Builders of cargo and survey drones want to buy the airframe ready-made and add their own rotors, battery and flight controller. They need a folding frame for a heavy-lift quadcopter, sold bare, 200 a year, at a works cost near €4,000. It ships on a pallet. In the field one person readies it without tools or loose parts, and it flies in rain and dust. A damaged arm must be replaceable without scrapping its neighbours. The frame also distributes the battery's power.

What buyers bring is fixed:
- Rotor units: 3.25 kg, 150 mm across above the tube, 1,500 to 3,000 rpm, 160 A peak. Each clamps the last 100 mm of a 50 mm round tube, its axis 40 mm beyond the end. Two 9 mm wires and a 6 mm cable run inside the arm.
- Battery: 25 kg, 304 × 230 × 160 mm, 67 V (76 V full), two leads with 350 A two-pole plugs.
- Payload: hangs on four clamps for 30 mm tube, each 25 mm wide.
- Flight controller: 100 g, holes on a 30.5 or 45 mm square, shielded from rotor vibration.
- Camera gimbal: 1 kg, in front, on 7 mm holes at 86 × 94 mm.

| Target | Value |
|---|---|
| Take-off mass | 100 kg, with 50 kg payload |
| Frame mass | 12 kg |
| Full thrust | 540 N per rotor |
| Propellers | 1,400 mm, tips at least 200 mm apart |
| Folded, without rotors | within 1,000 × 1,000 × 1,050 mm |
| Payload room underneath | 350 mm high, 450 mm wide |
| Current | 200 A in hover, 640 A for seconds |
| Level touchdown | 1 m/s without damage |
| Unfolding all four arms | 1 minute |

# The design

**What the loads come to**

At 100 kg each rotor lifts 245 N in hover and 540 N at full thrust. I put the rotor axes 1,180 mm from the centre. Neighbours are then 1,669 mm apart, and 1,400 mm propellers pass with 269 mm between tips.

**Which way the arms fold**

Arms that swing flat along the sides would make a low package. With hinges 500 mm out, though, a folded rotor's axis lands 27 mm from the next arm's hinge, and the unit is 150 mm across. So the arms fold down, about a level pin under the arm. Thrust then presses the hinge faces together, and the latch only holds the arm up on the ground.

The hinge radius is squeezed from both sides. At 400 mm the longer arm would hang its rotor axis 13 mm below ground. At 600 mm the folded frame would be about 1,010 mm wide. At 500 mm the rotor axis hangs 87 mm up, which leaves 12 mm under the rotor unit.

**Aluminium or carbon**

Carbon tubes of the same size would save about 1.6 kg of the tubes' 3.6 kg. The cost aim decides against them: arms, legs, cross tubes and skids are sawn 7075-T6 tube, and the plates are laser-cut aluminium. The mass penalty is reported below, for the buyer to decide on.

The arm is 50 × 1.5 mm tube. At the hinge's mouth the moment is 540 N × 607 mm = 328 N m. On the ground-down section (2,460 mm³) that is 133 MPa, against a yield of about 503.

**Getting the arm's moment into the body**

The body is two plates, 54 mm apart, with a root between them at each corner. At the root's bolts the moment is 540 N × 982 mm = 530 N m. Over 56 mm between plate middles this is 9.4 kN in each plate. Roots only 30 mm high would raise it to 16 kN.

A root's four M5 screws in each plate can't hold 9.4 kN by friction, so a hollow 8 mm dowel surrounds each screw. Each takes about 2.4 kN, or 147 MPa in the 2 mm floor. The deck is 2.5 mm, because thrust compresses it. Both plates are 7075. Four bent channels between the roots stop the plates from sliding over each other.

The root changes from 80 × 54 mm to a 49.75 mm spigot and is hollow for the leads. Milling it from solid would waste most of the block, so it is investment-cast in A356, then machined where it fits. The neck sees 405 N m on 5,280 mm³, or 77 MPa. The castings must come in T6 and crack-tested. A bonded 6061 insert holds the screw threads.

**The hinge and its latch**

At the hinge faces the moment is 540 N × 680 mm = 367 N m. The upper rim bears about 57 mm above the pin, so the pin pulls 6.4 kN. It is 8 mm hardened stainless steel in two flanged, lined bushes.

Both halves are milled 7075. At 800 of each a year, milling avoids the cost of dies. They clamp on root and tube with pinch screws, and set screws lock them. Nothing structural is bonded there, so tube, hinge half and root can each be changed.

A bolt or loose pin would be a simpler latch, but it needs tools or gets lost. A hinged lever hooks a cross pin on the arm, 71 mm above the fold pin, and a sprung pawl keeps it down. The cross pin is eccentric, so play can be taken out. Arm and rotor weigh on it with about 23 N m, or 325 N. A polyurethane buffer stops the hanging arm.

**Legs that let the battery through**

The battery sits in a tray under the body and slides in from either side, between front and rear legs. The narrowest place between the legs is at the cross-tube clamps, where the 230 mm pack has 7.5 mm on each side. It rides up printed ramps, drops behind 6 mm lips, and is held by two cam-buckle straps.

The legs splay 20° to skids 814 mm apart. Upright legs under the body would leave too little width for the payload. Two 30 mm cross tubes tie the legs and carry tray and payload. Between tray and clamps, nearly 30 mm of tube stays bare on either side for the payload's clamps.

I estimate 200 N/mm of spring at each foot. A 1 m/s touchdown then peaks near √(800,000 N/m × 100 kg) = 8.9 kN, about 2.5 kN a leg with the weight. Acting 144 mm outside the cross-tube clamp, it bends the 30 × 1.5 mm leg to 395 MPa. That needs 7075; 6061 would take a set. The same jolt raises the latch's load tenfold, to about 3.3 kN.

**Power and leads**

The pack's two leads plug from below into two keyed 350 A sockets in the floor, 320 A each at peak. Each feed has a 300 A fuse, and either alone carries a 200 A hover. Unplugging both isolates the frame. A distribution board gives each rotor a pair of 180 A terminals.

Rotor leads run through tube, hinge and root. Printed nylon liners in the hinge leave 21 × 33 mm without a metal edge. The top wire needs about 70 mm of slack at the fold. A clip anchors each bundle before the board.

The flight controller stands on four soft dampers of 0.3 N/mm. With its plate it weighs about 137 g, which gives 15 Hz, below the rotors' lowest 25 Hz.

**Keeping tooling small**

At 200 frames a year, only cheap tools pay. The canopy is ASA sheet formed over one tool, with foam gaskets over the roots and drains in the floor. Leg clamps, leg sockets and latch levers are milled, brackets and blocks are sawn, and the skids' rubber sleeves are moulded. Screws, bushes, dowels, fuses, sockets and straps are bought.

**Order of assembly and service**

1. Clips, standoffs, sockets, board and fuses go on the floor plate.
2. Roots with their inserts, leg sockets and channels follow, then the deck and the avionics plate.
3. The tray is built on the bench and clamped to its cross tubes.
4. The left legs go in and the tray slides up them. The right legs pass through their clamps, and then the clamps are pinned. Skids follow.
5. Hinges, arms and levers go on, then the canopy.

Eight screws free the canopy, and a hatch in the deck reaches the fuses.

**Check against the brief**

- Frame mass, 12 kg: missed. The pieces add up to an estimated 13.8 kg. Before release, either carbon tubes (12.2 kg) and lighter plates and fittings make up for this and for the dampers and longer legs named below, at a cost still to be worked out, or the buyer settles for 48 kg of payload and gimbal, less what the dampers and longer legs add. Whether carbon legs bear the touchdown is to be tested.
- Take-off at 100 kg with 50 kg payload: missed by the same overrun. About 48 kg is left for payload and gimbal together.
- Thrust, 540 N: to be tested. Estimated peaks beside the hinge slits are 215 to 250 MPa, below yield, but fatigue there is unproven.
- Propellers: met, 269 mm between tips.
- Folded size: met, about 870 × 870 × 913 mm, which also fits on a 1,200 × 1,000 mm pallet.
- Payload room: met, 395 mm high, and 545 mm wide at 350 mm height.
- Current: socket and terminal ratings cover the peaks. The 300 A fuses see 320 A for seconds; that and the heating of the board are to be tested.
- Touchdown at 1 m/s: to be tested. Above about 1.3 m/s I expect the latch to yield at its edges.
- Arms up in a minute, rain and dust: to be tested.
- No tools or loose parts in the field: met, as levers, pawls and straps work by hand and stay attached.
- Replaceable arm: met, since only screws and a clipped pin hold it.
- Buyers' interfaces: met for rotor tube (50 mm), leads (21 × 33 mm of room), battery (7.5 mm free on each side between the legs), payload clamps (25 mm on nearly 30), controller holes (30.5 and 45 mm squares) and gimbal holes (7 mm at 86 × 94 mm). Damping is to be tested.
- Cost: not costed. Aluminium tube, laser-cut plate and few tools serve it, but castings, milling, bought parts and assembly must be priced against the €4,000 before release.

Two more weak spots remain. Hanging rotors clear level ground by only 12 mm. The legs must therefore be lengthened above their cross-tube clamps, where this doesn't add to the touchdown's bending, before release, by what rough ground calls for; that is still to be worked out, and the folded height leaves 137 mm for it. An arm that is let fall puts an estimated 13.5 kN on its fold pin, so it must be lowered by hand. It can also strike whoever stands beside it, so before release each hinge needs a damper that brakes the arm on its way down. Arm and rotor, 3.9 kg, sink by about 640 mm, so it has to take up about 24 J. Its strength, its place and its anchors on either side of the hinge are still to be worked out. The model doesn't have these dampers or the longer legs yet, and it still has the aluminium tubes and the heavier plates and fittings.

design.py (build123d, millimetres) builds the pieces and their assembly, and ends with product, the parts list, where each made piece names the folder of its shop programs. Its other words: bodies: what moves as one, the first standing still; joins: how the copies of a body hold; joints: a tree, each at 0 in the pose drawn; stops: copies that meet at the end of a range; followers: pushed along until they touch; springs: their two ends; order: each copy with the way it comes from, and how far; show: about six seconds of the product at work; carries: the load of its use; yearly: how many are made in a year; spec: the ratings, loads, sizes and flows of such a product; tools: tool points with their payload; tolerances: datums, sizes and fits that matter, by piece. Part 1 of 3:

FILE: design.py
import functools
import math

from build123d import *


# ---- Layout
AXIS_Z = 797  # height of the arms in flight
HINGE_R = 500  # body centre to the hinge's mating faces
BOLT_R = 198  # body centre to the middle of a root's bolts
DIAGONALS = (225, 315, 45, 135)  # front left, front right, rear right, rear left
PLATE, THIN_PLATE = 2, 1.5
CLEAR = {3: 3.4, 4: 4.5, 5: 5.5}  # clearance holes
CORE = {3: 2.5, 4: 3.3, 5: 4.2}  # tap drills
PITCH = {3: 0.5, 4: 0.7, 5: 0.8, 6: 1, 8: 1.25}
WASHERS = {3: (3.2, 7, 0.5), 5: (5.3, 15, 1), 8: (8.2, 14, 1)}  # bore, outside, thickness; the M5 is the large one of ISO 7093
LEAD_IN, PIN_LEAD = 0.5, 0.3
EDGE_BREAK = 0.3  # on both faces of the large plates, round their outlines and openings, and on the ends of arms and skids
PRESS = 0.02  # a hole that holds a dowel is reamed so much under
SLIT = 1.5  # of every pinch clamp
SEAT_CUT, SEAT_PLAY, RUN_OUT = 0.2, 0.05, 4  # a blind seat is so much under its tube's size; the tube's end is ground to this play in it
SPRING_PIN_WALL = 0.6  # ISO 8752, 3 mm
CLINCH = {3: (4.2, 6.3, 1.5), 4: (5.4, 7.9, 2)}  # press nuts: hole, body, height; those in 7075 are of the hardened kind
CLINCH_SHANK = 0.9

ARM_D, ARM_WALL, ARM_L = 50, 1.5, 630  # the last 100 mm take a rotor unit for 50 mm tube
GEAR_D, GEAR_WALL = 30, 1.5
LEG_L, CROSS_L, SKID_L = 760, 480, 676
SPLAY = 20
SKID_X, LEG_Y, CROSS_Z = 407, 140, 421.5
BOOT_D, BOOT_L, BOOT_GRIP, BOOT_GROOVE, BOOT_EDGE = 50, 87, 1.5, 3, 2
BOOT_FLUTES, BOOT_FLUTE_W, BOOT_WALL, BOOT_END = 8, 6.5, 5, 8  # the bore is fluted from its inner end, which evens out the wall
SKID_Z = BOOT_D / 2

ROOT_W, ROOT_H, ROOT_CORNER, ROOT_WALL = 80, 54, 5, 2.2
ROOT_STOCK = 0.5  # cast on the faces that meet the plates and the insert, and milled off
ROOT_ROWS = [  # radius from the body centre, width, height, corner radius, side walls, top and bottom walls
    (250, ROOT_W, ROOT_H, ROOT_CORNER, ROOT_WALL, ROOT_WALL + ROOT_STOCK), (280, 76.5, 53.7, 6, 2.2, 2.7), (310, 70, 53.4, 9, 2.2, 2.8), (340, 62, 53, 14, 2.4, 3),
    (370, 56, 52.5, 19.5, 2.6, 3.2), (400, 52.5, 52, 23.5, 3, 3.5), (429, 51.5, 51.5, 25.5, 4.2, 4.2)]
ROOT_BLEND = 5  # where the turned spigot runs out into the neck
ROOT_BORE, ROOT_BORE_L, ROOT_TAIL = 45, 40, 12  # the spigot's end is bored out; the wide end reaches so far past its dowels
COLLAR_R, COLLAR_L, COLLAR_H = 242, 5, 2
BOLT_PITCH, INSERT_W, INSERT_WALL, INSERT_POST, INSERT_CORNER, INSERT_TAP, BOND = 54, 66, 2, 6, 6, 21, 0.1
INSERT_H = ROOT_H - 2 * ROOT_WALL - 2 * BOND
INSERT_WINDOW = (38, 38, 6)  # in each wall, two of them the cable way: width, height, corner
INSERT_SEAT, INSERT_LEAD = (75, INSERT_H + 2 * BOND, 6.5), 1  # milled into the root, up to a shoulder: width, height, corner
DOWEL_D, DOWEL_L, DOWEL_PROUD = 8, 12, 2.3  # a hollow dowel round every bolt passes the thrust's couple from root to plate, 2.4 kN each
ROOT_ZONE, PLATE_ZONE, DOWEL_PLAY = 0.03, 0.05, 0.1  # position of its holes; the play in a plate takes up both zones and the dowel's m6
DOWEL_BED, DOWEL_SEAT = DOWEL_D + 2 * BOND, DOWEL_L - DOWEL_PROUD - ROOT_WALL - BOND  # in the insert, where it is bedded in epoxy: diameter, depth
GASKET_R, GASKET_L, GASKET_T, GASKET_SQUEEZE = 235, 6, 4, 1.2

# ---- Hinge: x runs outward from the mating faces, z up from the arm's axis
SLEEVE_R, FIXED_L, MOVING_L, END_WALL = 27.5, 70, 73, 10
ARM_SEAT = ARM_D - SEAT_CUT
BLEND, FOOT = 5.5, 4.5  # inside radii along and across the sleeve
LAND = SLEEVE_R + 0.5
PIN_DROP, FOLD = 30, 90
PIN_D, LATCH_PIN_D, PIN_PLAY, PIN_FLOAT, PIN_END = 8, 5, 0.03, 0.3, 1.2
CLIPS, CLIP_T, CLIP_GROOVE = {PIN_D: (6, 12), LATCH_PIN_D: (4, 9)}, 0.7, 0.8  # DIN 6799 for each pin: groove, outside
LUG_R, LUG_ROOM, LUG_W, LUG_FLAT, LUG_BACK = 8, 8.3, 49, 22.5, 19
KNUCKLE_R, KNUCKLE_W, KNUCKLE_BACK, FORK_TOP, FORK_DEPTH, FORK_CORNER = 8, 33.9, 33, 20.5, 8.5, 2.2
SPUR_W, SPUR_REACH, SPUR_TIP, SPUR_ROOT = 30, 32, 4, 7  # carries the buffer that stops the hanging arm
BUFFER, BUFFER_AT = (19, 28, 8), 21.5
BUSH_D, BUSH_L, BUSH_FLANGE, BUSH_WALL = 10, 9.5, 15, 1
FORK_W = KNUCKLE_W + 2 * BUSH_WALL + 0.1
WAY_W, WAY_H, WAY_Z, WAY_EDGE = 24, 36, 2, 1  # cable way through both halves
LINER_WALL, LINER_PLAY, LINER_LIP, LINER_BELL, LINER_SHORT = 1.2, 0.1, 1.2, 3, 0.3  # nylon in each end wall, so that the leads slide on no metal edge
SPIGOT_WALL, SPIGOT_H, SPIGOT_PLAY = 2.5, 3, 0.2
SIDE_LUG_R, SIDE_LUG_Y, SIDE_LUG_PLAY = 6, 22.5, 0.3  # on either side of the moving half's mouth; they nest in the fixed half
EAR_W, EAR_DROP, EAR_BLEND, EAR_L = 13, 35, 8, 27
PINCH_DROP, PINCH_AT, PINCH_SEAT = 30.5, (6, 20), 6
SAW_D, SAW_DROP, SAW_PAST = 40, 41.5, 1.5  # slits the ears, and breaks so far into the opening where its cut ends
STOP_X, STOP_D = -30, 8  # the fixed half's only slit runs along it, into this hole
CROSS_X, CROSS_SAW_D, CROSS_SAW_DROP = MOVING_L - EAR_L - SLIT / 2, 63, 45  # the moving half is slit across as well
RELIEF, RELIEF_X, RELIEF_AT = (13, 9), 43, 43  # thrust pulls that slit open, so each end is an oval, so many degrees up from below, in place of a plain cut
FIXED_CHEEK, MOVING_CHEEK = (25, 22, 15), (46, 38, 14)  # the round wall is thickened beside the slits: degrees up from below, to either side, crown's radius
LOCK_FIXED, LOCK_MOVING, LOCK_M, LOCK_L, LOCK_DOG, LOCK_HOLE = -43, 50, 5, 5, (3.5, 1.25), 3.7  # ISO 4028 set screws; their dogs end within the tube's wall
PLINTH_W, PLINTH_Z = 20, 31.5  # under the lever's post
POST_W, POST_R, POST_SLOT, POST_SLOT_Z = 13.6, 5, 5.6, 33
LATCH_Z, PIVOT_X, KEEPER_X, KEEPER_R = 41, -5, 10, 4.7
KEEPER_D, KEEPER_THROW, KEEPER_NECK, KEEPER_SLOT = 6, 0.4, (5.4, 4.2), (1.5, 1)  # an eccentric: turning it takes the play out of the latched arm
KEEPER_SCREW_L, KEEPER_BACK = 5, 18  # the set screw that locks it
RIB_Z, LIP_Z, LIP_L, LIP_LEAD = 32, 29.3, 3, (1, 2.2)  # the lead-in is steep, so that the pawl slides down it dry

# ---- Lever, catch and pawl, as they lie when latched
LEVER_OPEN, LEVER_W, LEVER_GAP, NOSE_W, NOSE_GAP = 70, 20, 14, 16, 12
BELLY_GAP = 8  # narrower than the keeper's post, which lifts a lever that lies in its way
LEVER_DROOP = 2  # latched, its nose lies on the arm's rib; with the arm down it sinks so much further, onto its post
LEVER_TAIL, LEVER_FORK, LEVER_WAIST, LEVER_END = -11, 22, 62, 87
LEVER_TOP, LEVER_WAIST_TOP, LEVER_END_TOP, LEVER_FOOT, LEVER_BELLY = 54, 47, 44, 35.5, 39  # the back is deep over the hook, which holds the arm up in a landing
LEVER_WEB, NOSE_WEB = LATCH_Z + POST_R, 42.5
HOOK_FLARE, HOOK_PLAY = 0.6, 0.5  # the hook's face draws the keeper in as it goes down
CATCH_X, CATCH_Z, CATCH_W, CATCH_OPEN = 73.5, 39, 11.6, 11
CATCH_PIN_D, CATCH_PLAY = 3, 0.1  # a solid pin, tight in the lever
CATCH_HEEL, CATCH_TIP = 63, 108
CATCH_SLOT, BRIDGE_L, BRIDGE_Z = 6, 4, 40  # the pawl lies in the slot, its heel under the bridge
PAWL_W, PAWL_BITE, PAWL_GAP, PAWL_FOOT, PAWL_RAMP = 5.6, 1.4, 0.6, 26.1, 25
SPRING_X, SPRING_D, SPRING_WIRE, SPRING_COILS, SPRING_FREE = 83, 5.5, 0.7, 5, 12.2  # 14 N as fitted: 4 N at the finger, 6 N to free the pawl
SPRING_POCKET, SPRING_FOOT, SPRING_TOP = 6, 34.5, 43

# ---- Landing gear fittings
TEE_MAIN_R, TEE_BRANCH_R, TEE_SEAT, TEE_THROAT = 17.5, 17, 22, 26
TEE_EAR_AT, TEE_EAR_R, TEE_WEB, TEE_WEB_W = 21.5, 5, 10, 41
THROUGH_PLAY, BRANCH_PLAY = 0.2, 0.4  # a painted tube slides through; the branch has twice the play, so that one slit grips both
TEE_PIN_D, TEE_PIN_L = 3, 35  # the branch's tube is pinned as well
CLAMP_BRANCH, SKID_BRANCH = 64, 58
SOCKET_FLANGE, SOCKET_W, SOCKET_CORNER = 5, 66, 6
SOCKET_RECESS, SOCKET_THROAT = (8.5, 0.8), 22  # room for the dowels' ends; the seat is open above the leg's shoulder
SOCKET_R, SOCKET_L, SOCKET_BOSS_R, SOCKET_SHOULDER = 17.5, 50, 18.5, 19
SOCKET_BOLT, SOCKET_SEAT, SOCKET_SLIT = 42, 17, 20
LEG_SEAT = GEAR_D - SEAT_CUT

# ---- Body, under the canopy
FLOOR_Z = AXIS_Z - ROOT_H / 2 - PLATE
DECK_Z = AXIS_Z + ROOT_H / 2
DECK_T = 2.5  # thicker than the floor, since thrust compresses it
FLOOR_GAP = 1  # to the canopy's skirt
DECK_SIDE, DECK_EAR, DECK_EAR_W, DECK_CORNER, DECK_NOOK = 165, 233, 72, 6, 16
HATCH = (160, 186, 40)  # width, length, cut corner
STANDOFFS = [(-92, 0), (92, 0), (0, -105), (0, 105)]  # at the hatch's edges
STANDOFF_D, STANDOFF_TAP = 8, 11
WEB_R, WEB_L, WEB_T, WEB_BEND, WEB_FLANGE = 146, 174, 1, 1, 16  # channels from root to root keep the deck from sliding over the floor
WEB_SCREW, WEB_PITCH, WEB_HOLE, WEB_HOLE_PITCH = 9, 78, 28, 52
DRAIN_R, DRAIN_D = 150, 6  # lets out the rain that an open hinge leads in through the root
FLOOR_HOLE = 34  # between each root's bolts
VENT_Y, VENT, VENT_PITCH, VENTS = 200, (56, 14), 20, 9  # in the floor, fore and aft
P_CLIP_R, DRIVER_HOLE = 120, 10  # a P-clip anchors each rotor's leads between root and board; a hole in the deck lets the driver in
P_CLIP_D, P_CLIP_W, P_CLIP_T, P_CLIP_SCREW, P_CLIP_END = 20, 12, 1.3, 17, 23
AVIONICS, AVIONICS_Y, AVIONICS_WINDOW = (110, 56, 8), 121, 22  # behind the hatch
DAMPER_PITCH = (92, 36)
DAMPER_D, DAMPER_H, DAMPER_WALL, DAMPER_NECK, DAMPER_HEAD = 14, 12, 1, 7, (10, 1.5)  # four of 0.3 N/mm: 15 Hz with a controller of 100 g
CONTROLLER_PITCH = (30.5, 45)  # flight controllers' hole squares

# ---- Power, under the hatch: two feeds in parallel, each a socket in the floor and a fuse
BOARD, BOARD_T, BOARD_CORNER, BOARD_EDGE, BOARD_HOLE = (150, 120), 3, 6, 6, 3.2
PLUG_X, PLUG_Y, PLUG_W, PLUG_DROP, PLUG_RISE, PLUG_PLAY = 27, -22, 20, 23, 8, 0.4
PLUG_FLANGE, PLUG_PITCH, PLUG_KEY = 3, 32, (3, 2)
POLE_PITCH, POLE_D, POLE_L, POLE_TOP, POLE_TAP, POLE_BORE = 26, 14, 30, 10, 12.5, (10, 16)
FUSE_PITCH, FUSE_TAB, FUSE_BODY, FUSE_HOLE = 50.8, (68, 16, 1.8), (29, 19, 11), 8.6  # MEGA pattern
TERMINAL, RETURN_BUSH, ROTOR_TERMINAL = (16, 12, 12, 8), (16, 2, 12, 8.4), (13, 5, 9, 6)  # flange, its height, shank, bore
RETURN_SHANK = 4  # proud of the thickest board, 3.3, so that its screw clamps copper only
SOLDER_PLAY, FUSE_POST_HOLE = 0.2, 18
PLUS_POLES, MINUS_POLES = ([(side * (PLUG_X + way * POLE_PITCH / 2), PLUG_Y) for side in (-1, 1)] for way in (1, -1))
TERMINALS = [(x, y + math.sqrt(FUSE_PITCH**2 - POLE_PITCH**2)) for x, y in MINUS_POLES]  # behind the fuses
ROTOR_PLUS, ROTOR_MINUS = (62, 37), (45, 49)  # at each corner of the board

RIM_Z, CANOPY_WALL, CANOPY_DRAFT = 759, 1.7, 3
CANOPY_END, CANOPY_SIDE, CANOPY_PORT, SHOULDER = 248, 188, 239, 60
CANOPY_CORNER, CANOPY_NOOK, CANOPY_EDGE, CANOPY_RIDGE, FACET_EDGE = 10, 3, 4, 30, 4
ARCH = [(-260, 42), (-200, 95), (-127, 123), (110, 141), (260, 80)]  # y, z along the back
ROOF_AT, ROOF_SLOPE = (205, 0, 83), 30
HUMP_TOP = 154
HUMP_FACETS = [  # a point on it, the heading that it faces, its slope
    ((0, -68, HUMP_TOP), 90, 10), ((0, -153, HUMP_TOP), 270, 48), ((47, -68, HUMP_TOP), 341, 42),
    ((18, -153, HUMP_TOP), 315, 53), ((33, -154, 140), 341, 70)]
GULLY, GULLY_R = [(100, 30, 165), (76, -122, 137), (52, -256, 82)], 19
SCOOP_FACETS = [((184, 100, 85), 4, 21), ((139, 98, 103), 308, 60), ((139, 60, 103), 2, 58), ((141, -25, 104), 14, 52), ((146, -58, 104), 60, 32)]
NOTCH_FACETS = [((0, 160, 127), 90, 12), ((0, 112, 141), 90, 19), ((38, 112, 141), 133, 24)]
SCOOP_RIM, NOTCH_RIM, GULLY_RIM = 3, 6, 12  # blends
BEAD_W, BEAD_H = 6, 2.5  # raised round each root's notch
SKIRT_SCREWS, SKIRT_Z, SKIRT_MID = (-19, 19), 15, 82  # along each corner face, either side of a bracket's middle
BRACKET_L, BRACKET_W, BRACKET_H, BRACKET_PITCH = 50, 12, 10, 18

# ---- Tray
TRAY_W, TRAY_IN, TRAY_Z, TRAY_H, TRAY_CORNER = 338, 326, 440, 188, 3
TABS, TAB_W, TOP_TAB_W, TAB_PLAY = (-90, 0, 90), 33, 280, 0.2
SLOT_W, WALL_SLOT_X, WALL_SLOT_PITCH, WALL_SLOT_RUN, WALL_SLOT_Z = 16, 21, 42.5, 28, (22.5, 65.5)
WALL_PEAK, WALL_RIB = (16, 47, 74), 3  # triangles: half base, apex and base from the middle; the rib that parts each
CHEVRON_X, CHEVRON_Y, CHEVRON_PITCH = (20, 135), 132, 50
CORNER_SLOT, CORNER_SLOT_W = ((100, -102), (128, -130)), 12
CORNER_PEAKS = [[(110, -82), (138, -110), (138, -54)], [(81, -117), (62, -136), (100, -136)]]
BLOCK_W, BLOCK_L, BLOCK_SCREW, BLOCK_TAP = 10, 22, 17, 9
GIMBAL_W, GIMBAL_BACK, GIMBAL_END, GIMBAL_DIP = 90, 137, 288, 4  # the gimbal's plate laps the tray's top
GIMBAL_Y, GIMBAL_PITCH, GIMBAL_HOLE, GIMBAL_EAR = 234, (86, 94), 7, 7  # holes for the gimbal's damper balls
GIMBAL_CROSS, GIMBAL_SLOT, GIMBAL_WINDOW = 22, 3.2, (36.5, 10, 50)
GIMBAL_SCREW, TIE_SLOT_AT, TIE_SLOT = (32.5, 142), (-23.5, -153), (17, 3)
TONGUE_END = 273  # a tongue of the tray's top is bonded under that plate, where its openings leave little
SADDLE_X, SADDLE_T, SADDLE_W, SADDLE_PITCH, SADDLE_GAP, CAP_EAR, CAP_R = 143, 6, 45, 37, 1, 12, 18
SADDLE_TAP = 8.5  # from above and from below
PACK_W, PACK_L, PACK_H = 304, 230, 160  # the battery, which slides in from either side, between the legs
RAIL_W, RAIL_T, RAIL_PLAY, RAIL_PITCH = 20, 1.5, 1, 294  # angles that guide it and hold it fore and aft
PAD, PAD_BEVEL = (280, 17, 3), 45  # a nylon slide strip on each rail, bonded with acrylic foam tape
RAMP_LIP, RAMP_LAND, RAMP_TOE = 6, 4, 2  # at each end of a rail the battery rides up a ramp, and drops behind its lip
RAMP_FLARE, RAMP_CHEEK, RAMP_SCREW_X, RAMP_RECESS = 6, 2.5, 161, 6.5  # a cheek beside the ramp steers it between the rails
STRAP_W, STRAP_T = 25, 1.5
LOOP_PITCH, LOOP_SPAN, LOOP_H, LOOP_WIRE, LOOP_FOOT = 44, 33, 7, 4, (12, 7.5, 1.6)  # footman loops behind the rails, one foot of each on a saddle's screw
BUCKLE = (42, 31, 10)

LOW = (Align.CENTER, Align.CENTER, Align.MIN)
HIGH = (Align.CENTER, Align.CENTER, Align.MAX)
SIDES = (-1, 1)


def sin(a):
    return math.sin(math.radians(a))


def cos(a):
    return math.cos(math.radians(a))


def tan(a):
    return math.tan(math.radians(a))


def leg_x(z):
    return SKID_X - (z - SKID_Z) * tan(SPLAY)


def at(vertices, *points):
    """The vertices of a sketch that lie at these points."""
    return [min(vertices, key=lambda v: math.dist((v.X, v.Y), p)) for p in points]


def outline(points, mode=Mode.ADD):
    """A polygon in the open sketch, whichever way round its points run."""
    area = sum(a[0] * b[1] - a[1] * b[0] for a, b in zip(points, [*points[1:], points[0]]))
    return Polygon(*(points if area > 0 else points[::-1]), align=None, mode=mode)


def slot(a, b, width):
    with BuildSketch(mode=Mode.PRIVATE) as shape:
        SlotCenterPoint(((a[0] + b[0]) / 2, (a[1] + b[1]) / 2), b, width)
    return shape.sketch


def polygon(points, radius=0):
    with BuildSketch(mode=Mode.PRIVATE) as shape:
        outline(points)
        if radius:
            fillet(shape.vertices(), radius)
    return shape.sketch


def across(x, z, y=0, way=1):
    """A place whose z axis runs along y, for holes and screws across a piece."""
    return Plane((x, y, z), x_dir=(1, 0, 0), z_dir=(0, way, 0)).location


# ================================================================ canopy
def facet(point, heading, slope):
    return Plane(point, z_dir=(sin(slope) * cos(heading), sin(slope) * sin(heading), cos(slope)))


def paired(facets):
    """The facets, with the left-hand twins of those off the middle."""
    return facets + [((-x, y, z), 180 - heading, slope) for (x, y, z), heading, slope in facets if x]


def gem(facets, keep, inset, middle, size):
    """A block cut down to its facets, its edges round: a boss if what lies under them is kept, else the shape of a hollow."""
    way = 1 if keep == Keep.TOP else -1
    with BuildPart(mode=Mode.PRIVATE) as block:
        with Locations(middle):
            Box(*size)
        for row in facets:
            split(bisect_by=facet(*row).offset(way * FACET_EDGE), keep=keep)
        offset(amount=FACET_EDGE + way * inset, kind=Kind.ARC)
    return block.part


def canopy_plan(inset):
    """The skirt's outline: a waisted octagon with a shoulder at each root."""
    with BuildSketch(mode=Mode.PRIVATE) as plan:
        Rectangle(2 * (CANOPY_SIDE - inset), 2 * (CANOPY_END - inset))
        for heading in DIAGONALS[:2]:
            Rectangle(3 * CANOPY_PORT, 2 * (SHOULDER - inset), rotation=heading)
        Rectangle(2 * (CANOPY_PORT - inset), 2 * (CANOPY_PORT - inset), rotation=45, mode=Mode.INTERSECT)
        is_nook = lambda v: abs(abs(v.X) - CANOPY_SIDE + inset) < 1e-3
        fillet([v for v in plan.vertices() if not is_nook(v)], CANOPY_CORNER - inset)
        fillet([v for v in plan.vertices() if is_nook(v)], CANOPY_NOOK + inset)
    return plan.sketch


@functools.cache
def canopy_form(inset, below=0):
    """The canopy as a solid, inset from its outside and carried on below its rim."""
    with BuildPart(mode=Mode.PRIVATE) as back:
        with BuildSketch(Plane.YZ):
            with BuildLine():
                nose = ThreePointArc(*ARCH[:3])
                crown = TangentArc(ARCH[2], ARCH[3], tangent=nose % 1)
                TangentArc(ARCH[3], ARCH[4], tangent=crown % 1)
                Polyline(ARCH[4], (ARCH[4][0], -RIM_Z / 10), (ARCH[0][0], -RIM_Z / 10), ARCH[0])
            make_face()
            if inset:
                offset(amount=-inset, kind=Kind.INTERSECTION)
        extrude(amount=CANOPY_END, both=True)
        roofs = [facet(*row).offset(-inset) for row in paired([(ROOF_AT, 0, ROOF_SLOPE)])]
        for roof in roofs:
            split(bisect_by=roof, keep=Keep.BOTTOM)
        ridges = [e for e in back.edges() if e.geom_type == GeomType.ELLIPSE]
        fillet(ridges, CANOPY_RIDGE - inset)
    with BuildPart(mode=Mode.PRIVATE) as form:
        skirt = canopy_plan(inset / cos(CANOPY_DRAFT) - below * tan(CANOPY_DRAFT))
        extrude(Pos(0, 0, -below) * skirt, HUMP_TOP - 15 + below, taper=CANOPY_DRAFT)
        extrude(form.faces().sort_by(Axis.Z)[-1], 15)
        add(back.part, mode=Mode.INTERSECT)
        upright = [f for f in form.faces() if 0 < f.normal_at().Z < 2 * sin(CANOPY_DRAFT)]
        brow = [e for f in upright for e in f.edges() if min(v.Z for v in e.vertices()) > 1]
        fillet(brow, CANOPY_EDGE - inset)
        scoop = gem(SCOOP_FACETS, Keep.TOP, inset, (160, 20, 110), (140, 300, 100))
        add([scoop, mirror(scoop, Plane.YZ, mode=Mode.PRIVATE)], mode=Mode.SUBTRACT)
        fillet(form.edges(Select.NEW), SCOOP_RIM - inset)
        add(gem(paired(NOTCH_FACETS), Keep.TOP, inset, (0, 170, 125), (300, 200, 50)), mode=Mode.SUBTRACT)
        fillet(form.edges(Select.NEW), NOTCH_RIM - inset)
        for side in SIDES:
            with BuildLine() as run:
                ThreePointArc(*((side * x, y, z) for x, y, z in GULLY))
            with BuildSketch(Plane(run.line @ 0, x_dir=Vector(0, 0, 1).cross(run.line % 0).cross(run.line % 0).reverse(), z_dir=run.line % 0)):
                Circle(GULLY_R + inset)
            sweep(mode=Mode.SUBTRACT)
            fillet(form.edges(Select.NEW), GULLY_RIM - inset)
        add(gem([((0, 0, HUMP_TOP), 0, 0), *paired(HUMP_FACETS)], Keep.BOTTOM, inset, (0, -95, 115), (260, 270, 100)))
        bead = split(gem(BEAD_FACETS, Keep.BOTTOM, inset, (CANOPY_PORT, 0, 30), (20, 150, 120)), Plane.XY.offset(-below), mode=Mode.PRIVATE)
        with PolarLocations(0, 4, start_angle=45):
            add(bead)
    return form.part


PORT_W = ROOT_W + 2 * (GASKET_T - GASKET_SQUEEZE)
PORT_H = DECK_Z + GASKET_T - GASKET_SQUEEZE - RIM_Z
BEAD_FACETS = [((CANOPY_PORT + BEAD_H, 0, 0), 0, 90 - CANOPY_DRAFT), ((CANOPY_PORT, 0, PORT_H + BEAD_W), 0, 0),
               *(((0, side * (PORT_W / 2 + BEAD_W), PORT_H), side * 90, 90 - CANOPY_DRAFT) for side in SIDES)]
SKIRT_R = CANOPY_PORT - SKIRT_Z * tan(CANOPY_DRAFT)
BRACKETS = [(heading, SKIRT_MID * (1 if heading in DIAGONALS[::2] else -1)) for heading in DIAGONALS]
SKIRT_HOLES = [Rot(0, 0, heading) * Pos(SKIRT_R, middle + along, SKIRT_Z) * Rot(0, 90 - CANOPY_DRAFT, 0) for heading, middle in BRACKETS for along in SKIRT_SCREWS]


def make_canopy():
    with BuildPart() as canopy:
        add(canopy_form(0))
        add(canopy_form(CANOPY_WALL, 5), mode=Mode.SUBTRACT)
        with PolarLocations(CANOPY_PORT, 4, start_angle=45):
            Box(40, PORT_W, 2 * PORT_H, mode=Mode.SUBTRACT)
        with Locations(*SKIRT_HOLES):
            Cylinder(CLEAR[3] / 2, 4 * CANOPY_WALL, mode=Mode.SUBTRACT)
    return canopy.part


def make_skirt_bracket():
    """Stands on the floor plate; its outer face, at x = 0 at the foot, leans as the skirt does."""
    with BuildPart() as bracket:
        with BuildSketch(Plane.XZ):
            outline([(-BRACKET_W, 0), (0, 0), (-BRACKET_H * tan(CANOPY_DRAFT), BRACKET_H), (-BRACKET_W, BRACKET_H)])
        extrude(amount=BRACKET_L / 2, both=True)
        with Locations(*[(-BRACKET_W / 2, side * BRACKET_PITCH / 2) for side in SIDES]):
            Cylinder(3 / 2, BRACKET_H, align=LOW, mode=Mode.SUBTRACT)
        with Locations(*BRACKET_HOLES):
            Cylinder(3 / 2, 3 * BRACKET_W, mode=Mode.SUBTRACT)
    return bracket.part


BRACKET_Z = FLOOR_Z + PLATE - RIM_Z
BRACKET_R = CANOPY_PORT - BRACKET_Z * tan(CANOPY_DRAFT) - CANOPY_WALL / cos(CANOPY_DRAFT)
BRACKET_HOLES = [Pos(SKIRT_R - BRACKET_R, along, SKIRT_Z - BRACKET_Z) * Rot(0, 90 - CANOPY_DRAFT, 0) for along in SKIRT_SCREWS]
BRACKET_AT = [Rot(0, 0, heading) * Pos(BRACKET_R, middle, FLOOR_Z + PLATE) for heading, middle in BRACKETS]


def make_port_gasket():
    """Foam strip over a root, under the edge of the canopy's notch; flat, y up from the root's axis."""
    with BuildPart() as gasket:
        with BuildSketch():
            RectangleRounded(ROOT_W + 2 * GASKET_T, ROOT_H + 2 * GASKET_T, 0.5)
            RectangleRounded(ROOT_W, ROOT_H, ROOT_CORNER, mode=Mode.SUBTRACT)
            split(bisect_by=Plane.XZ.offset(ROOT_H / 2 - ROOT_CORNER), keep=Keep.BOTTOM)
        extrude(amount=GASKET_L)
    return gasket.part


# ================================================================ body
ROOT_BOLTS = [(a * BOLT_PITCH / 2, b * BOLT_PITCH / 2) for a in SIDES for b in SIDES]
BOLT_AT = [Rot(0, 0, heading) * Pos(BOLT_R + x, y) for heading in DIAGONALS for x, y in ROOT_BOLTS]
P_CLIP_AT = [Rot(0, 0, heading) * Pos(P_CLIP_R, 0) * Rot(0, 0, 90) for heading in DIAGONALS]
P_CLIP_BOLTS = [place * Pos(P_CLIP_SCREW, 0) for place in P_CLIP_AT]
BRACKET_BOLTS = [place * Pos(-BRACKET_W / 2, side * BRACKET_PITCH / 2) for place in BRACKET_AT for side in SIDES]
BOARD_BOLTS = [(a * (BOARD[0] / 2 - BOARD_EDGE), b * (BOARD[1] / 2 - BOARD_EDGE)) for a in SIDES for b in SIDES]
WEB_AT = [Rot(0, 0, heading - 45) * Pos(WEB_R, 0) for heading in DIAGONALS]
WEB_BOLTS = [place * Pos(WEB_SCREW, k * WEB_PITCH) for place in WEB_AT for k in (-1, 0, 1)]
PLUG_AT = [Pos(side * PLUG_X, PLUG_Y) * Rot(0, 0, 90 - 90 * side) for side in SIDES]
PLUG_BOLTS = [place * Pos(0, side * PLUG_PITCH / 2) for place in PLUG_AT for side in SIDES]
DAMPERS = [(a * DAMPER_PITCH[0] / 2, AVIONICS_Y + b * DAMPER_PITCH[1] / 2) for a in SIDES for b in SIDES]
ROTOR_TERMINALS = [(a * x, b * y) for a in SIDES for b in SIDES for x, y in (ROTOR_PLUS, ROTOR_MINUS)]


def plan_of(places):
    return [(p.position.X, p.position.Y) for p in places]


def frame_holes(dowel):
    """What floor and deck share: the holes for roots, webs and standoffs."""
    return [(plan_of(BOLT_AT), dowel), (plan_of(WEB_BOLTS) + STANDOFFS, CLEAR[4])]


def make_floor_plate(dowel=DOWEL_D + DOWEL_PLAY):
    with BuildPart() as floor:
        with BuildSketch():
            add(canopy_plan(CANOPY_PORT - BRACKET_R + FLOOR_GAP))
            for points, d in (*frame_holes(dowel), (plan_of(BRACKET_BOLTS + PLUG_BOLTS) + BOARD_BOLTS, CLEAR[3]), (plan_of(P_CLIP_BOLTS), CLINCH[4][0])):
                with Locations(*points):
                    Circle(d / 2, mode=Mode.SUBTRACT)
            with Locations(*PLUG_AT):
                SlotCenterToCenter(POLE_PITCH, PLUG_W + PLUG_PLAY, mode=Mode.SUBTRACT)
            for radius, d in ((DRAIN_R, DRAIN_D), (BOLT_R, FLOOR_HOLE)):
                with PolarLocations(radius, 4, start_angle=45):
                    Circle(d / 2, mode=Mode.SUBTRACT)
            with GridLocations(VENT_PITCH, 2 * VENT_Y, VENTS, 2):
                SlotOverall(*VENT, rotation=90, mode=Mode.SUBTRACT)
        extrude(amount=PLATE)
    return floor.part


def make_deck(dowel=DOWEL_D + DOWEL_PLAY):
    wide, long, cut = HATCH[0] / 2, HATCH[1] / 2, HATCH[2]
    with BuildPart() as deck:
        with BuildSketch() as plan:
            RectangleRounded(2 * DECK_SIDE, 2 * DECK_SIDE, DECK_EAR_W / 2)
            for heading in DIAGONALS[:2]:
                Rectangle(2 * DECK_EAR, DECK_EAR_W, rotation=heading)
            is_nook = lambda v: abs(max(abs(v.X), abs(v.Y)) - DECK_SIDE) < 1e-3
            fillet([v for v in plan.vertices() if not is_nook(v)], DECK_CORNER)
            fillet([v for v in plan.vertices() if is_nook(v)], DECK_NOOK)
            half = [(wide, cut - long), (wide, long - cut), (wide - cut, long), (cut - wide, long)]
            add(polygon(half + [(-x, -y) for x, y in half], 8), mode=Mode.SUBTRACT)
            for points, d in (*frame_holes(dowel), (DAMPERS, DAMPER_NECK), (plan_of(P_CLIP_BOLTS), DRIVER_HOLE)):
                with Locations(*points):
                    Circle(d / 2, mode=Mode.SUBTRACT)
        extrude(amount=DECK_T)
    return deck.part


def make_shear_web():
    """A channel as high as the roots; its back lies on x = 0."""
    with BuildPart() as web:
        with BuildSketch(Plane.XZ):
            RectangleRounded(2 * ROOT_H, ROOT_H, WEB_BEND + WEB_T, align=(Align.MIN, Align.CENTER))
            with Locations((WEB_T, 0)):
                RectangleRounded(2 * ROOT_H, ROOT_H - 2 * WEB_T, WEB_BEND, align=(Align.MIN, Align.CENTER), mode=Mode.SUBTRACT)
            Rectangle(2 * WEB_FLANGE, 2 * ROOT_H, mode=Mode.INTERSECT)
        extrude(amount=WEB_L / 2, both=True)
        with BuildSketch(Plane.YZ), GridLocations(WEB_HOLE_PITCH, 1, 3, 1):
            Circle(WEB_HOLE / 2)
        extrude(amount=WEB_T, mode=Mode.SUBTRACT)
        with Locations((WEB_SCREW, 0)), GridLocations(1, WEB_PITCH, 1, 3):
            Cylinder(CLINCH[4][0] / 2, ROOT_H, mode=Mode.SUBTRACT)
    return web.part


def make_avionics_plate():
    """Short and as thick as the deck, so that only its dampers give."""
    with BuildPart() as plate:
        with BuildSketch():
            RectangleRounded(*AVIONICS)
            with GridLocations(*DAMPER_PITCH, 2, 2):
                Circle(DAMPER_NECK / 2, mode=Mode.SUBTRACT)
            for pitch in CONTROLLER_PITCH:
                with GridLocations(pitch, pitch, 2, 2):
                    Circle(CLEAR[3] / 2, mode=Mode.SUBTRACT)
            Circle(AVIONICS_WINDOW / 2, mode=Mode.SUBTRACT)
        extrude(amount=DECK_T)
    return plate.part


def make_standoff():
    """Along z, with an M4 thread in each end."""
    with BuildPart() as standoff:
        Cylinder(STANDOFF_D / 2, ROOT_H)
        chamfer(standoff.edges().filter_by(GeomType.CIRCLE), LEAD_IN)
        with Locations((0, 0, ROOT_H / 2), Location((0, 0, -ROOT_H / 2), (180, 0, 0))):
            Cylinder(4 / 2, STANDOFF_TAP, align=HIGH, mode=Mode.SUBTRACT)
            Cylinder(CORE[4] / 2, STANDOFF_TAP + 3, align=HIGH, mode=Mode.SUBTRACT)
    return standoff.part


# ================================================================ roots: x runs outward from the middle of the bolts
ROOT_START, ROOT_END = -BOLT_PITCH / 2 - ROOT_TAIL, HINGE_R - END_WALL - BOLT_R
ROOT_NECK = HINGE_R - FIXED_L - LEAD_IN - BOLT_R  # where the blend begins, just outside the hinge's sleeve
ROOT_SPIGOT, ROOT_SHOULDER = ARM_SEAT - SEAT_PLAY, INSERT_W / 2 - INSERT_LEAD + ROOT_STOCK


@functools.cache
def root_form(hollow, stock=0, past=0):
    """The root's outside before it is turned, with stock on the spigot's end, or the room in it."""
    sections = []
    with BuildPart(mode=Mode.PRIVATE) as form:
        for radius, width, height, corner, side, top in ROOT_ROWS:
            with BuildSketch(Plane.YZ.offset(radius - BOLT_R)) as section:
                RectangleRounded(width - 2 * side * hollow, height - 2 * top * hollow, corner - side * hollow)
            sections.append(section.sketch)
        loft()
        extrude(sections[0], ROOT_START - past - (ROOT_ROWS[0][0] - BOLT_R))
        extrude(form.faces().sort_by(Axis.X)[-1], ROOT_END + BOLT_R - ROOT_ROWS[-1][0] + stock + past)
        if not hollow:
            with BuildSketch(Plane.YZ.offset(COLLAR_R - BOLT_R)):
                RectangleRounded(ROOT_W + 2 * COLLAR_H, ROOT_H + 2 * COLLAR_H, ROOT_CORNER)
            extrude(amount=COLLAR_L)
            flanks = form.faces().filter_by(Plane.YZ).sort_by(Axis.X)[1:3]
            fillet([edge for face in flanks for edge in face.inner_wires()[0].edges()], COLLAR_H / 2)
    return form.part


def make_root():
    spigot, bore, step = ROOT_SPIGOT / 2, ROOT_BORE / 2, ROOT_END - ROOT_BORE_L
    with BuildPart() as root:
        add(root_form(False))
        add(root_form(True, past=5), mode=Mode.SUBTRACT)
        with BuildSketch() as turned:
            corner = (ROOT_NECK - ROOT_BLEND, spigot)
            outline([corner, (ROOT_END - LEAD_IN, spigot), (ROOT_END, spigot - LEAD_IN), (ROOT_END, ARM_D), (corner[0], ARM_D)])
            fillet(at(turned.vertices(), corner), ROOT_BLEND)
            outline([(ROOT_END, 0), (ROOT_END, bore), (step, bore), (step - 2 / tan(30), bore - 2), (step - 2 / tan(30), 0)])
        revolve(axis=Axis.X, mode=Mode.SUBTRACT)
        with BuildSketch(Plane.YZ.offset(ROOT_START)) as seat:
            RectangleRounded(*INSERT_SEAT)
        extrude(amount=ROOT_SHOULDER - ROOT_START, mode=Mode.SUBTRACT)
        extrude(offset(seat.sketch, LEAD_IN, mode=Mode.PRIVATE), LEAD_IN, taper=45, mode=Mode.SUBTRACT)
        with Locations(*ROOT_BOLTS):
            Cylinder((DOWEL_D - PRESS) / 2, 2 * ROOT_H, mode=Mode.SUBTRACT)
        with Locations(across(HINGE_R - BOLT_R + LOCK_FIXED, 0)):
            Cylinder(LOCK_HOLE / 2, 2 * ARM_D, mode=Mode.SUBTRACT)
    return root.part


def insert_section():
    """A thin square wall with a post in each corner."""
    room, between = INSERT_W - 2 * INSERT_WALL, BOLT_PITCH - 2 * INSERT_POST
    with BuildSketch(mode=Mode.PRIVATE) as cross:
        Rectangle(room, between)
        Rectangle(between, room)
        fillet(cross.vertices(), INSERT_WALL)
    with BuildSketch(mode=Mode.PRIVATE) as section:
        RectangleRounded(INSERT_W, INSERT_W, INSERT_CORNER)
        add(cross.sketch, mode=Mode.SUBTRACT)
    return section.sketch


def make_root_insert():
    """Bonded in the root's milled seat. The root alone locates the dowels: they are pressed in while the epoxy is wet, and it fills the room round them here."""
    with BuildPart() as insert:
        extrude(insert_section(), INSERT_H / 2, both=True)
        chamfer([edge for face in insert.faces().filter_by(Plane.XY) for edge in face.outer_wire().edges()], INSERT_LEAD)
        for wall in (Plane.YZ, Plane.XZ):
            with BuildSketch(wall):
                RectangleRounded(*INSERT_WINDOW)
            extrude(amount=INSERT_W, both=True, mode=Mode.SUBTRACT)
        ends = insert.faces().filter_by(Plane.YZ).sort_by(Axis.X)
        chamfer([edge for face in (ends[0], ends[-1]) for edge in face.inner_wires()[0].edges()], LEAD_IN)
        with Locations((0, 0, INSERT_H / 2), Location((0, 0, -INSERT_H / 2), (180, 0, 0))):
            with Locations(*ROOT_BOLTS):
                Cylinder(DOWEL_BED / 2, DOWEL_SEAT, align=HIGH, mode=Mode.SUBTRACT)
                Cylinder(5 / 2, INSERT_TAP, align=HIGH, mode=Mode.SUBTRACT)
        with Locations(*ROOT_BOLTS):
            Cylinder(CORE[5] / 2, INSERT_H, mode=Mode.SUBTRACT)
    return insert.part


# ================================================================ hinge
def sleeve_section(cheek, *ribs):
    """The sleeve's ring with its two cheeks, and ribs (width, reach up or down, blend); as seen along the arm."""
    middle, spread, crown = cheek
    rim = lambda angle, radius=SLEEVE_R: (radius * sin(angle), -radius * cos(angle))
    with BuildSketch(mode=Mode.PRIVATE) as section:
        Circle(SLEEVE_R)
        for side in SIDES:
            corner = rim(side * middle, SLEEVE_R / cos(spread))
            outline([(0, 0), rim(side * (middle - spread)), corner, rim(side * (middle + spread))])
            fillet(at(section.vertices(), corner), crown)
        for width, reach, blend in ribs:
            with Locations((0, reach / 2)):
                Rectangle(width, abs(reach))
            fillet([v for v in section.vertices() if abs(abs(v.X) - width / 2) < 1e-3 and 0 < v.Y / reach < 0.99], blend)
    return section.sketch


def pinch_screws(end):
    return [end - math.copysign(step, end) for step in PINCH_AT]


def saw_turn(end, opening):
    """Where the saw's centre stops, so that its cut from the sleeve's end just breaks into an opening at x."""
    return opening + math.copysign(math.sqrt((SAW_D / 2) ** 2 - (SAW_DROP - ARM_SEAT / 2) ** 2) - SAW_PAST, end)


def clamp_cuts(end, opening, lock):
    """What makes a sleeve that ends at x = end a tube clamp: the bore, a slit as far as an opening, and the holes for pinch and lock screws."""
    way = math.copysign(1, end)
    with BuildPart(mode=Mode.PRIVATE) as cuts:
        with BuildSketch():
            bore = ARM_SEAT / 2
            outline([(way * END_WALL, 0), (way * END_WALL, bore), (end - way * LEAD_IN, bore), (end, bore + LEAD_IN), (end, 0)])
        revolve(axis=Axis.X)
        with BuildSketch(Plane.XZ):
            add(slot((saw_turn(end, opening), -SAW_DROP), (end + way, -SAW_DROP), SAW_D))
        extrude(amount=SLIT / 2, both=True)
        with Locations(*[across(x, -PINCH_DROP) for x in pinch_screws(end)]):
            Cylinder(CLEAR[3] / 2, EAR_W, align=LOW)
            Cylinder(3 / 2, EAR_W, align=HIGH)
            with Locations((0, 0, EAR_W / 2)):
                Cylinder(PINCH_SEAT / 2, EAR_BLEND, align=LOW)
        with Locations(across(lock, 0)):
            Cylinder(LOCK_M / 2, 3 * SLEEVE_R)
    return cuts.part


def pin_hole(x, z, d, width):
    """A reamed hole across a piece of that width, with a lead-in on the side that its pin enters."""
    with BuildPart(mode=Mode.PRIVATE) as hole:
        with Locations(across(x, z, width / 2)):
            Cylinder(d / 2, width, align=HIGH)
            Cone(d / 2, d / 2 + PIN_LEAD, PIN_LEAD, align=HIGH)
    return hole.part


def way_section(grow=0, longer=0):
    with BuildSketch(mode=Mode.PRIVATE) as way:
        with Locations((0, WAY_Z)):
            SlotOverall(WAY_H + 2 * (grow + longer), WAY_W + 2 * grow, rotation=90)
    return way.sketch


def lead_in(section, x, size):
    """What breaks the edge of an opening of this section, in a face at x that looks along size's sign."""
    with BuildPart(mode=Mode.PRIVATE) as cut:
        extrude(Plane.YZ.offset(x - size) * section, size, taper=-45)
    return cut.part


def side_lug(play=0):
    """From the side: a lug on the moving half's mouth or, with play, its nest in the fixed half."""
    radius = SIDE_LUG_R + play
    with BuildSketch(mode=Mode.PRIVATE) as side:
        Circle(radius)
        Rectangle(END_WALL, 4 * SIDE_LUG_R, align=(Align.MIN, Align.CENTER))
        fillet(at(side.vertices(), (0, radius), (0, -radius)), FOOT)
    return side.sketch


LUG_FOOT, SPUR_FOOT, KEEPER_TOP = -PIN_DROP - LUG_R, -PIN_DROP - SPUR_REACH, LATCH_Z + KEEPER_R
POST_TOP, ANVIL_Z = LATCH_Z + POST_R + 0.5, BUFFER[2] - FORK_DEPTH - PIN_DROP
FIXED_OPENING, MOVING_OPENING = STOP_X - STOP_D / 2, CROSS_X + SLIT / 2


def fixed_sections():
    """The sleeve, and the head with lugs, spur and the plinth that the post is cut from."""
    with BuildSketch(mode=Mode.PRIVATE) as head:
        add(sleeve_section(FIXED_CHEEK, (LUG_W, LUG_FOOT, BLEND), (PLINTH_W, POST_TOP, BLEND)))
        outline([(-LUG_W / 2, LUG_FOOT), (-SPUR_W / 2, SPUR_FOOT), (SPUR_W / 2, SPUR_FOOT), (LUG_W / 2, LUG_FOOT)])
    return sleeve_section(FIXED_CHEEK, (EAR_W, -EAR_DROP, EAR_BLEND)), head.sketch


def post_outline():
    """The post's front edge, brow and heel. The lever lies on its top when the arm is down, on its back when open."""
    turn, reach = (LEVER_OPEN - LEVER_DROOP) / 2, POST_R / cos((LEVER_OPEN + LEVER_DROOP) / 2)
    brow = (PIVOT_X - reach * sin(turn), LATCH_Z + reach * cos(turn))
    return [(0, brow[1] + brow[0] * tan(LEVER_DROOP)), brow, (brow[0] - (brow[1] - PLINTH_Z) / tan(LEVER_OPEN), PLINTH_Z)]


def fixed_profile():
    """From the side."""
    ear, back, (front, brow, heel) = -FIXED_L + EAR_L, -LUG_BACK, post_outline()
    spur = [(back, -PIN_DROP), (back, LUG_FOOT - FOOT), (-FORK_DEPTH - SPUR_TIP, SPUR_FOOT), (-FORK_DEPTH, SPUR_FOOT), (-FORK_DEPTH, LUG_FOOT)]
    with BuildSketch(mode=Mode.PRIVATE) as side:
        outline([(-FIXED_L, -EAR_DROP), (ear, -EAR_DROP), (ear, -PIN_DROP), *spur, (0, LUG_FOOT), front, brow, heel,
                 (back - 1, PLINTH_Z), (back - 1, LAND), (-FIXED_L, LAND)])
        fillet(at(side.vertices(), (ear, -PIN_DROP), spur[0], heel), FOOT)
        fillet(at(side.vertices(), spur[-1]), SPUR_ROOT)
        fillet(at(side.vertices(), brow), POST_R + 1)
    return side.sketch


def post_slot():
    return slot((0, POST_SLOT_Z + POST_SLOT / 2), (0, LEVER_TOP), POST_SLOT)


def fork():
    """The room between the lugs; its floor runs on down the spur, as the buffer's seat."""
    with BuildSketch(mode=Mode.PRIVATE) as room:
        with Locations((0, -FORK_TOP)):
            RectangleRounded(FORK_W, 2 * SPUR_REACH, FORK_CORNER, align=(Align.CENTER, Align.MAX))
    return room.sketch

def make_fixed_half():
    sleeve, head = fixed_sections()
    with BuildPart() as half:
        extrude(Plane.YZ.offset(-FIXED_L) * sleeve, FIXED_L - LUG_BACK)
        extrude(Plane.YZ.offset(-LUG_BACK) * head, LUG_BACK)
        extrude(Plane.XZ * fixed_profile(), SLEEVE_R + 1, both=True, mode=Mode.INTERSECT)
        for side in SIDES:
            extrude(Plane.XZ.offset(side * (SIDE_LUG_Y - SIDE_LUG_PLAY)) * side_lug(SIDE_LUG_PLAY), side * SLEEVE_R, mode=Mode.SUBTRACT)
        with Locations(*[(0, side * (POST_W + PLINTH_W) / 2, PLINTH_Z) for side in SIDES]):
            Box(2 * LUG_BACK, PLINTH_W, POST_TOP, align=LOW, mode=Mode.SUBTRACT)
        with BuildSketch(Plane.XZ):  # lugs
            with Locations((0, -PIN_DROP)):
                Circle(LUG_R)
            with Locations((0, -LUG_FLAT)):
                Rectangle(LUG_R, 2 * LUG_R, align=(Align.MIN, Align.MAX), mode=Mode.INTERSECT)
        extrude(amount=LUG_W / 2, both=True)
        extrude(Plane.YZ * fork(), FORK_DEPTH, both=True, mode=Mode.SUBTRACT)
        extrude(Plane.YZ * way_section(SPIGOT_WALL), SPIGOT_H)
        chamfer([face for face in half.faces().filter_by(Plane.YZ) if abs(face.center().X - SPIGOT_H) < 1e-3][0].edges(), LEAD_IN)
        extrude(Plane.YZ * way_section(), END_WALL + 1, both=True, mode=Mode.SUBTRACT)
        add(lead_in(way_section(), SPIGOT_H, WAY_EDGE), mode=Mode.SUBTRACT)
        extrude(Plane.YZ * post_slot(), -LUG_BACK, mode=Mode.SUBTRACT)
        add(clamp_cuts(-FIXED_L, FIXED_OPENING, LOCK_FIXED), mode=Mode.SUBTRACT)
        with Locations((STOP_X, 0, 0)):
            Cylinder(STOP_D / 2, EAR_DROP, align=HIGH, mode=Mode.SUBTRACT)
        add(pin_hole(0, -PIN_DROP, PIN_D, LUG_W), mode=Mode.SUBTRACT)
        add(pin_hole(PIVOT_X, LATCH_Z, LATCH_PIN_D, POST_W), mode=Mode.SUBTRACT)
    return half.part


def moving_sections():
    """The sleeve with its rib, and the head with knuckle and keeper."""
    return [sleeve_section(MOVING_CHEEK, below, (POST_W, KEEPER_TOP, BLEND)) for below in ((EAR_W, -EAR_DROP, EAR_BLEND), (KNUCKLE_W, LUG_FOOT - 1, BLEND))]


def moving_profile():
    """From the side. Behind the knuckle its underside is the flat that meets the buffer."""
    ear, front = MOVING_L - EAR_L, KEEPER_X - KEEPER_R
    with BuildSketch(mode=Mode.PRIVATE) as side:
        outline([(0, ANVIL_Z), (KNUCKLE_BACK - 1, ANVIL_Z), (KNUCKLE_BACK + 2, -LAND), (ear, -LAND), (ear, -EAR_DROP), (MOVING_L, -EAR_DROP),
                 (MOVING_L, RIB_Z), (KEEPER_BACK, RIB_Z), (KEEPER_BACK, KEEPER_TOP), (KEEPER_X, KEEPER_TOP), (KEEPER_X, LATCH_Z), (front, LATCH_Z), (0, RIB_Z)])
        fillet(at(side.vertices(), (KNUCKLE_BACK + 2, -LAND), (ear, -LAND), (KEEPER_BACK, RIB_Z)), FOOT)
        fillet(at(side.vertices(), (KEEPER_BACK, KEEPER_TOP)), 2)
        with Locations((KEEPER_X, LATCH_Z)):
            Circle(KEEPER_R)
        with Locations((0, -PIN_DROP)):
            Circle(KNUCKLE_R)
        fillet(at(side.vertices(), (front, LATCH_Z), (KNUCKLE_R, ANVIL_Z)), FOOT)
        add(side_lug())
    return side.sketch


def relief(side):
    """The oval at one end of the cross slit, on a plane through the arm's axis that faces it."""
    return Plane((RELIEF_X, 0, 0), x_dir=(1, 0, 0), z_dir=(0, side * sin(RELIEF_AT), -cos(RELIEF_AT))) * slot(
        ((RELIEF[1] - RELIEF[0]) / 2, 0), ((RELIEF[0] - RELIEF[1]) / 2, 0), RELIEF[1])


def lip_profile():
    """The lip that the pawl hooks under."""
    end = MOVING_L + LIP_L
    return polygon([(MOVING_L, LIP_Z), (end, LIP_Z), (end, RIB_Z - LIP_LEAD[1]), (end - LIP_LEAD[0], RIB_Z), (MOVING_L, RIB_Z)])


def spigot_seat():
    return way_section(SPIGOT_WALL + SPIGOT_PLAY, SPIGOT_PLAY)


def make_moving_half():
    sleeve, head = moving_sections()
    with BuildPart() as half:
        with BuildSketch(Plane.YZ):  # what the side lugs are cut from
            add(head)
            Rectangle(3 * SLEEVE_R, 4 * SIDE_LUG_R, mode=Mode.INTERSECT)
            Rectangle(2 * SIDE_LUG_Y, 3 * SLEEVE_R, mode=Mode.SUBTRACT)
        extrude(amount=-SIDE_LUG_R - 1)
        extrude(Plane.YZ * head, KNUCKLE_BACK)
        extrude(Plane.YZ.offset(KNUCKLE_BACK) * sleeve, MOVING_L - KNUCKLE_BACK)
        extrude(Plane.XZ * moving_profile(), SLEEVE_R + 1, both=True, mode=Mode.INTERSECT)
        with BuildSketch(Plane.XZ):  # knuckle
            with Locations((0, -PIN_DROP)):
                Circle(KNUCKLE_R)
            with Locations((0, -LUG_FLAT)):
                Rectangle(KNUCKLE_R, 2 * KNUCKLE_R, align=(Align.MAX, Align.MAX), mode=Mode.INTERSECT)
        extrude(amount=KNUCKLE_W / 2, both=True)
        extrude(Plane.XZ * lip_profile(), POST_W / 2, both=True)
        extrude(Plane.YZ * spigot_seat(), SPIGOT_H + SPIGOT_PLAY, mode=Mode.SUBTRACT)
        extrude(Plane.YZ * way_section(), END_WALL + 1, mode=Mode.SUBTRACT)
        add([lead_in(spigot_seat(), 0, -LEAD_IN), lead_in(way_section(), SPIGOT_H + SPIGOT_PLAY, -WAY_EDGE)], mode=Mode.SUBTRACT)
        extrude(Plane.YZ * post_slot(), KEEPER_X - 1, mode=Mode.SUBTRACT)
        add(clamp_cuts(MOVING_L, MOVING_OPENING, LOCK_MOVING), mode=Mode.SUBTRACT)
        with Locations((CROSS_X, 0, -CROSS_SAW_DROP)):
            Cylinder(CROSS_SAW_D / 2, SLIT, rotation=(0, 90, 0), mode=Mode.SUBTRACT)
        for side in SIDES:
            extrude(relief(side), EAR_DROP, mode=Mode.SUBTRACT)
        add(pin_hole(KEEPER_X, LATCH_Z, KEEPER_D, POST_W), mode=Mode.SUBTRACT)
        with BuildSketch(Plane.YZ.offset(KEEPER_X)), Locations((0, LATCH_Z)):  # the set screw's thread
            Circle(4 / 2)
        extrude(amount=KEEPER_BACK - KEEPER_X, mode=Mode.SUBTRACT)
        with Locations(across(0, -PIN_DROP)):
            Cylinder(BUSH_D / 2, KNUCKLE_W, mode=Mode.SUBTRACT)
        with Locations(*[across(0, -PIN_DROP, side * KNUCKLE_W / 2, side) for side in SIDES]):
            Cylinder(LUG_ROOM, SLEEVE_R, align=LOW, mode=Mode.SUBTRACT)  # room for the lugs, down to the seats of the bushes' flanges
            Cone(BUSH_D / 2, BUSH_D / 2 + LEAD_IN, LEAD_IN, align=HIGH, mode=Mode.SUBTRACT)
    return half.part


def make_fold_buffer():
    """Cut from polyurethane strip; it lies on z = 0."""
    with BuildPart() as buffer:
        Box(*BUFFER, align=LOW)
    return buffer.part


def liner(length):
    """Lines the cable way from x = 0 on; its bell mouth lies on the end wall, inside the tube."""
    with BuildPart() as part:
        extrude(Plane.YZ * way_section(-LINER_PLAY), length - LINER_SHORT)
        extrude(Plane.YZ * way_section(LINER_LIP), -LINER_BELL)
        extrude(Plane.YZ * way_section(-LINER_PLAY - LINER_WALL), length + LINER_BELL, both=True, mode=Mode.SUBTRACT)
        for end, radius in ((0, 0.7 * LINER_BELL), (-1, 0.7 * LINER_WALL)):
            fillet(part.faces().filter_by(Plane.YZ).sort_by(Axis.X)[end].inner_wires()[0].edges(), radius)
    return part.part


def make_fixed_liner():
    return liner(END_WALL + SPIGOT_H)


def make_moving_liner():
    return liner(END_WALL - SPIGOT_H - SPIGOT_PLAY)


def groove_at(grip):
    """From a pin's middle to the inner side of each groove."""
    return (grip + PIN_FLOAT) / 2


def pin_length(grip):
    return 2 * (groove_at(grip) + CLIP_GROOVE + PIN_END)


def clipped_pin(d, grip):
    """A pin along z, with a groove for an E-clip on either side of what it passes."""
    with BuildPart() as pin:
        Cylinder((d - PIN_PLAY) / 2, pin_length(grip))
        chamfer(pin.edges().filter_by(GeomType.CIRCLE), PIN_LEAD)
        with Locations(*[(0, 0, side * (groove_at(grip) + CLIP_GROOVE / 2)) for side in SIDES]):
            Cylinder(d, CLIP_GROOVE, mode=Mode.SUBTRACT)
            Cylinder(CLIPS[d][0] / 2, CLIP_GROOVE)
    return pin.part


def make_fold_pin():
    return clipped_pin(PIN_D, LUG_W)


def make_lever_pin():
    return clipped_pin(LATCH_PIN_D, LEVER_W)


def make_keeper():
    """Its middle sits in the post; the lever hooks its two ends, which lie off centre. A slot in one takes a screwdriver."""
    with BuildPart() as keeper:
        Cylinder((KEEPER_D - PIN_PLAY) / 2, POST_W)
        with Locations((0, KEEPER_THROW)):
            Cylinder(LATCH_PIN_D / 2, LEVER_W)
        Cylinder(KEEPER_D, KEEPER_NECK[1], mode=Mode.SUBTRACT)
        Cylinder(KEEPER_NECK[0] / 2, KEEPER_NECK[1])
        ends = keeper.faces().sort_by(Axis.Z)
        chamfer(ends[0].edges() + ends[-1].edges(), PIN_LEAD)
        with Locations((0, KEEPER_THROW, LEVER_W / 2)):
            Box(KEEPER_SLOT[0], KEEPER_D, KEEPER_SLOT[1], align=HIGH, mode=Mode.SUBTRACT)
    return keeper.part


def lever_profile():
    """The slot in its cheeks hooks the keeper, in line with the pivot so that no load opens it."""
    reach = KEEPER_X - PIVOT_X + LATCH_PIN_D / 2
    slot_w, level = LATCH_PIN_D + HOOK_PLAY, LATCH_Z + KEEPER_THROW
    with BuildSketch(mode=Mode.PRIVATE) as side:
        corners = [(LEVER_TAIL, LEVER_FOOT), (LEVER_FORK - 4, LEVER_FOOT), (LEVER_FORK + 2, LEVER_BELLY), (LEVER_WAIST + 1, LEVER_BELLY - 1),
                   (MOVING_L - 3, RIB_Z), (MOVING_L + 5, RIB_Z), (LEVER_END, LEVER_BELLY),
                   (LEVER_END, LEVER_END_TOP), (LEVER_WAIST, LEVER_WAIST_TOP), (LEVER_FORK - 6, LEVER_TOP), (LEVER_TAIL, LEVER_TOP)]
        outline(corners)
        fillet(at(side.vertices(), *corners[:6], *corners[8:10]), FOOT)
        fillet(at(side.vertices(), corners[-1]), 1.5)
        with BuildLine():
            seat, back = (PIVOT_X + reach, level), (PIVOT_X + reach - slot_w, level)
            drop = level - LEVER_FOOT + 1
            mouth = (PIVOT_X + math.sqrt((reach + HOOK_FLARE) ** 2 - drop**2), level - drop)
            throat = (PIVOT_X + math.sqrt((reach - slot_w) ** 2 - drop**2), level - drop)
            TangentArc(seat, mouth, tangent=(0, -1))
            Line(mouth, throat)
            TangentArc(back, throat, tangent=(0, -1))
            TangentArc(back, seat, tangent=(0, 1))
        make_face(mode=Mode.SUBTRACT)
    return side.sketch


def lever_pockets():
    """Each pocket in the lever's underside, with the height of its web."""
    rows = ((LEVER_TAIL - 5, LEVER_FORK, LEVER_GAP, LEVER_WEB), (LEVER_FORK + 3, CATCH_HEEL - 7, BELLY_GAP, LEVER_WAIST_TOP - 2), (CATCH_HEEL - 4, LEVER_END + 5, NOSE_GAP, NOSE_WEB))
    return [(polygon([(x0, -width / 2), (x1, -width / 2), (x1, width / 2), (x0, width / 2)], 3), web) for x0, x1, width, web in rows]


def make_lever():
    """A channel over the post, narrower at its nose."""
    step = (LEVER_W - NOSE_W) / 2
    edge = [(LEVER_TAIL, LEVER_W / 2), (LEVER_WAIST - step, LEVER_W / 2), (LEVER_WAIST, NOSE_W / 2), (LEVER_END, NOSE_W / 2)]
    with BuildPart() as lever:
        extrude(Plane.XZ * lever_profile(), LEVER_W / 2, both=True)
        extrude(polygon(edge + [(x, -y) for x, y in edge[::-1]]), LEVER_TOP, mode=Mode.INTERSECT)
        for pocket, web in lever_pockets():
            extrude(Plane.XY.offset(web) * pocket, -LEVER_W, mode=Mode.SUBTRACT)
        with Locations((SPRING_X, 0, SPRING_TOP)):
            Cylinder(SPRING_POCKET / 2, 1, align=HIGH, mode=Mode.SUBTRACT)
        add(pin_hole(PIVOT_X, LATCH_Z, LATCH_PIN_D, LEVER_W), mode=Mode.SUBTRACT)
        add(pin_hole(CATCH_X, CATCH_Z, CATCH_PIN_D - PRESS, NOSE_W), mode=Mode.SUBTRACT)
    return lever.part


def open_stop(x):
    """The point at x on the back of catch or pawl that meets the lever's web when they are open."""
    return x, CATCH_Z + (NOSE_WEB - CATCH_Z) / cos(CATCH_OPEN) - (x - CATCH_X) * tan(CATCH_OPEN)


def catch_profile():
    brow = (CATCH_X + (NOSE_WEB - CATCH_Z) * tan(CATCH_OPEN / 2), NOSE_WEB)
    with BuildSketch(mode=Mode.PRIVATE) as side:
        tail = [open_stop(LEVER_END + 2), (95, 36.4), (101, 37.5), (CATCH_TIP, 40.5), (CATCH_TIP, 38), (101, 34.5), (95, 33.3), (90, 34), (CATCH_X, 34.5)]
        outline([(CATCH_HEEL, BRIDGE_Z - 2), (CATCH_HEEL, NOSE_WEB), brow, *tail])
        fillet(at(side.vertices(), brow), 10)
        fillet(at(side.vertices(), *tail[:3], *tail[5:]), 4)
        fillet(at(side.vertices(), *tail[3:5]), 1)
    return side.sketch
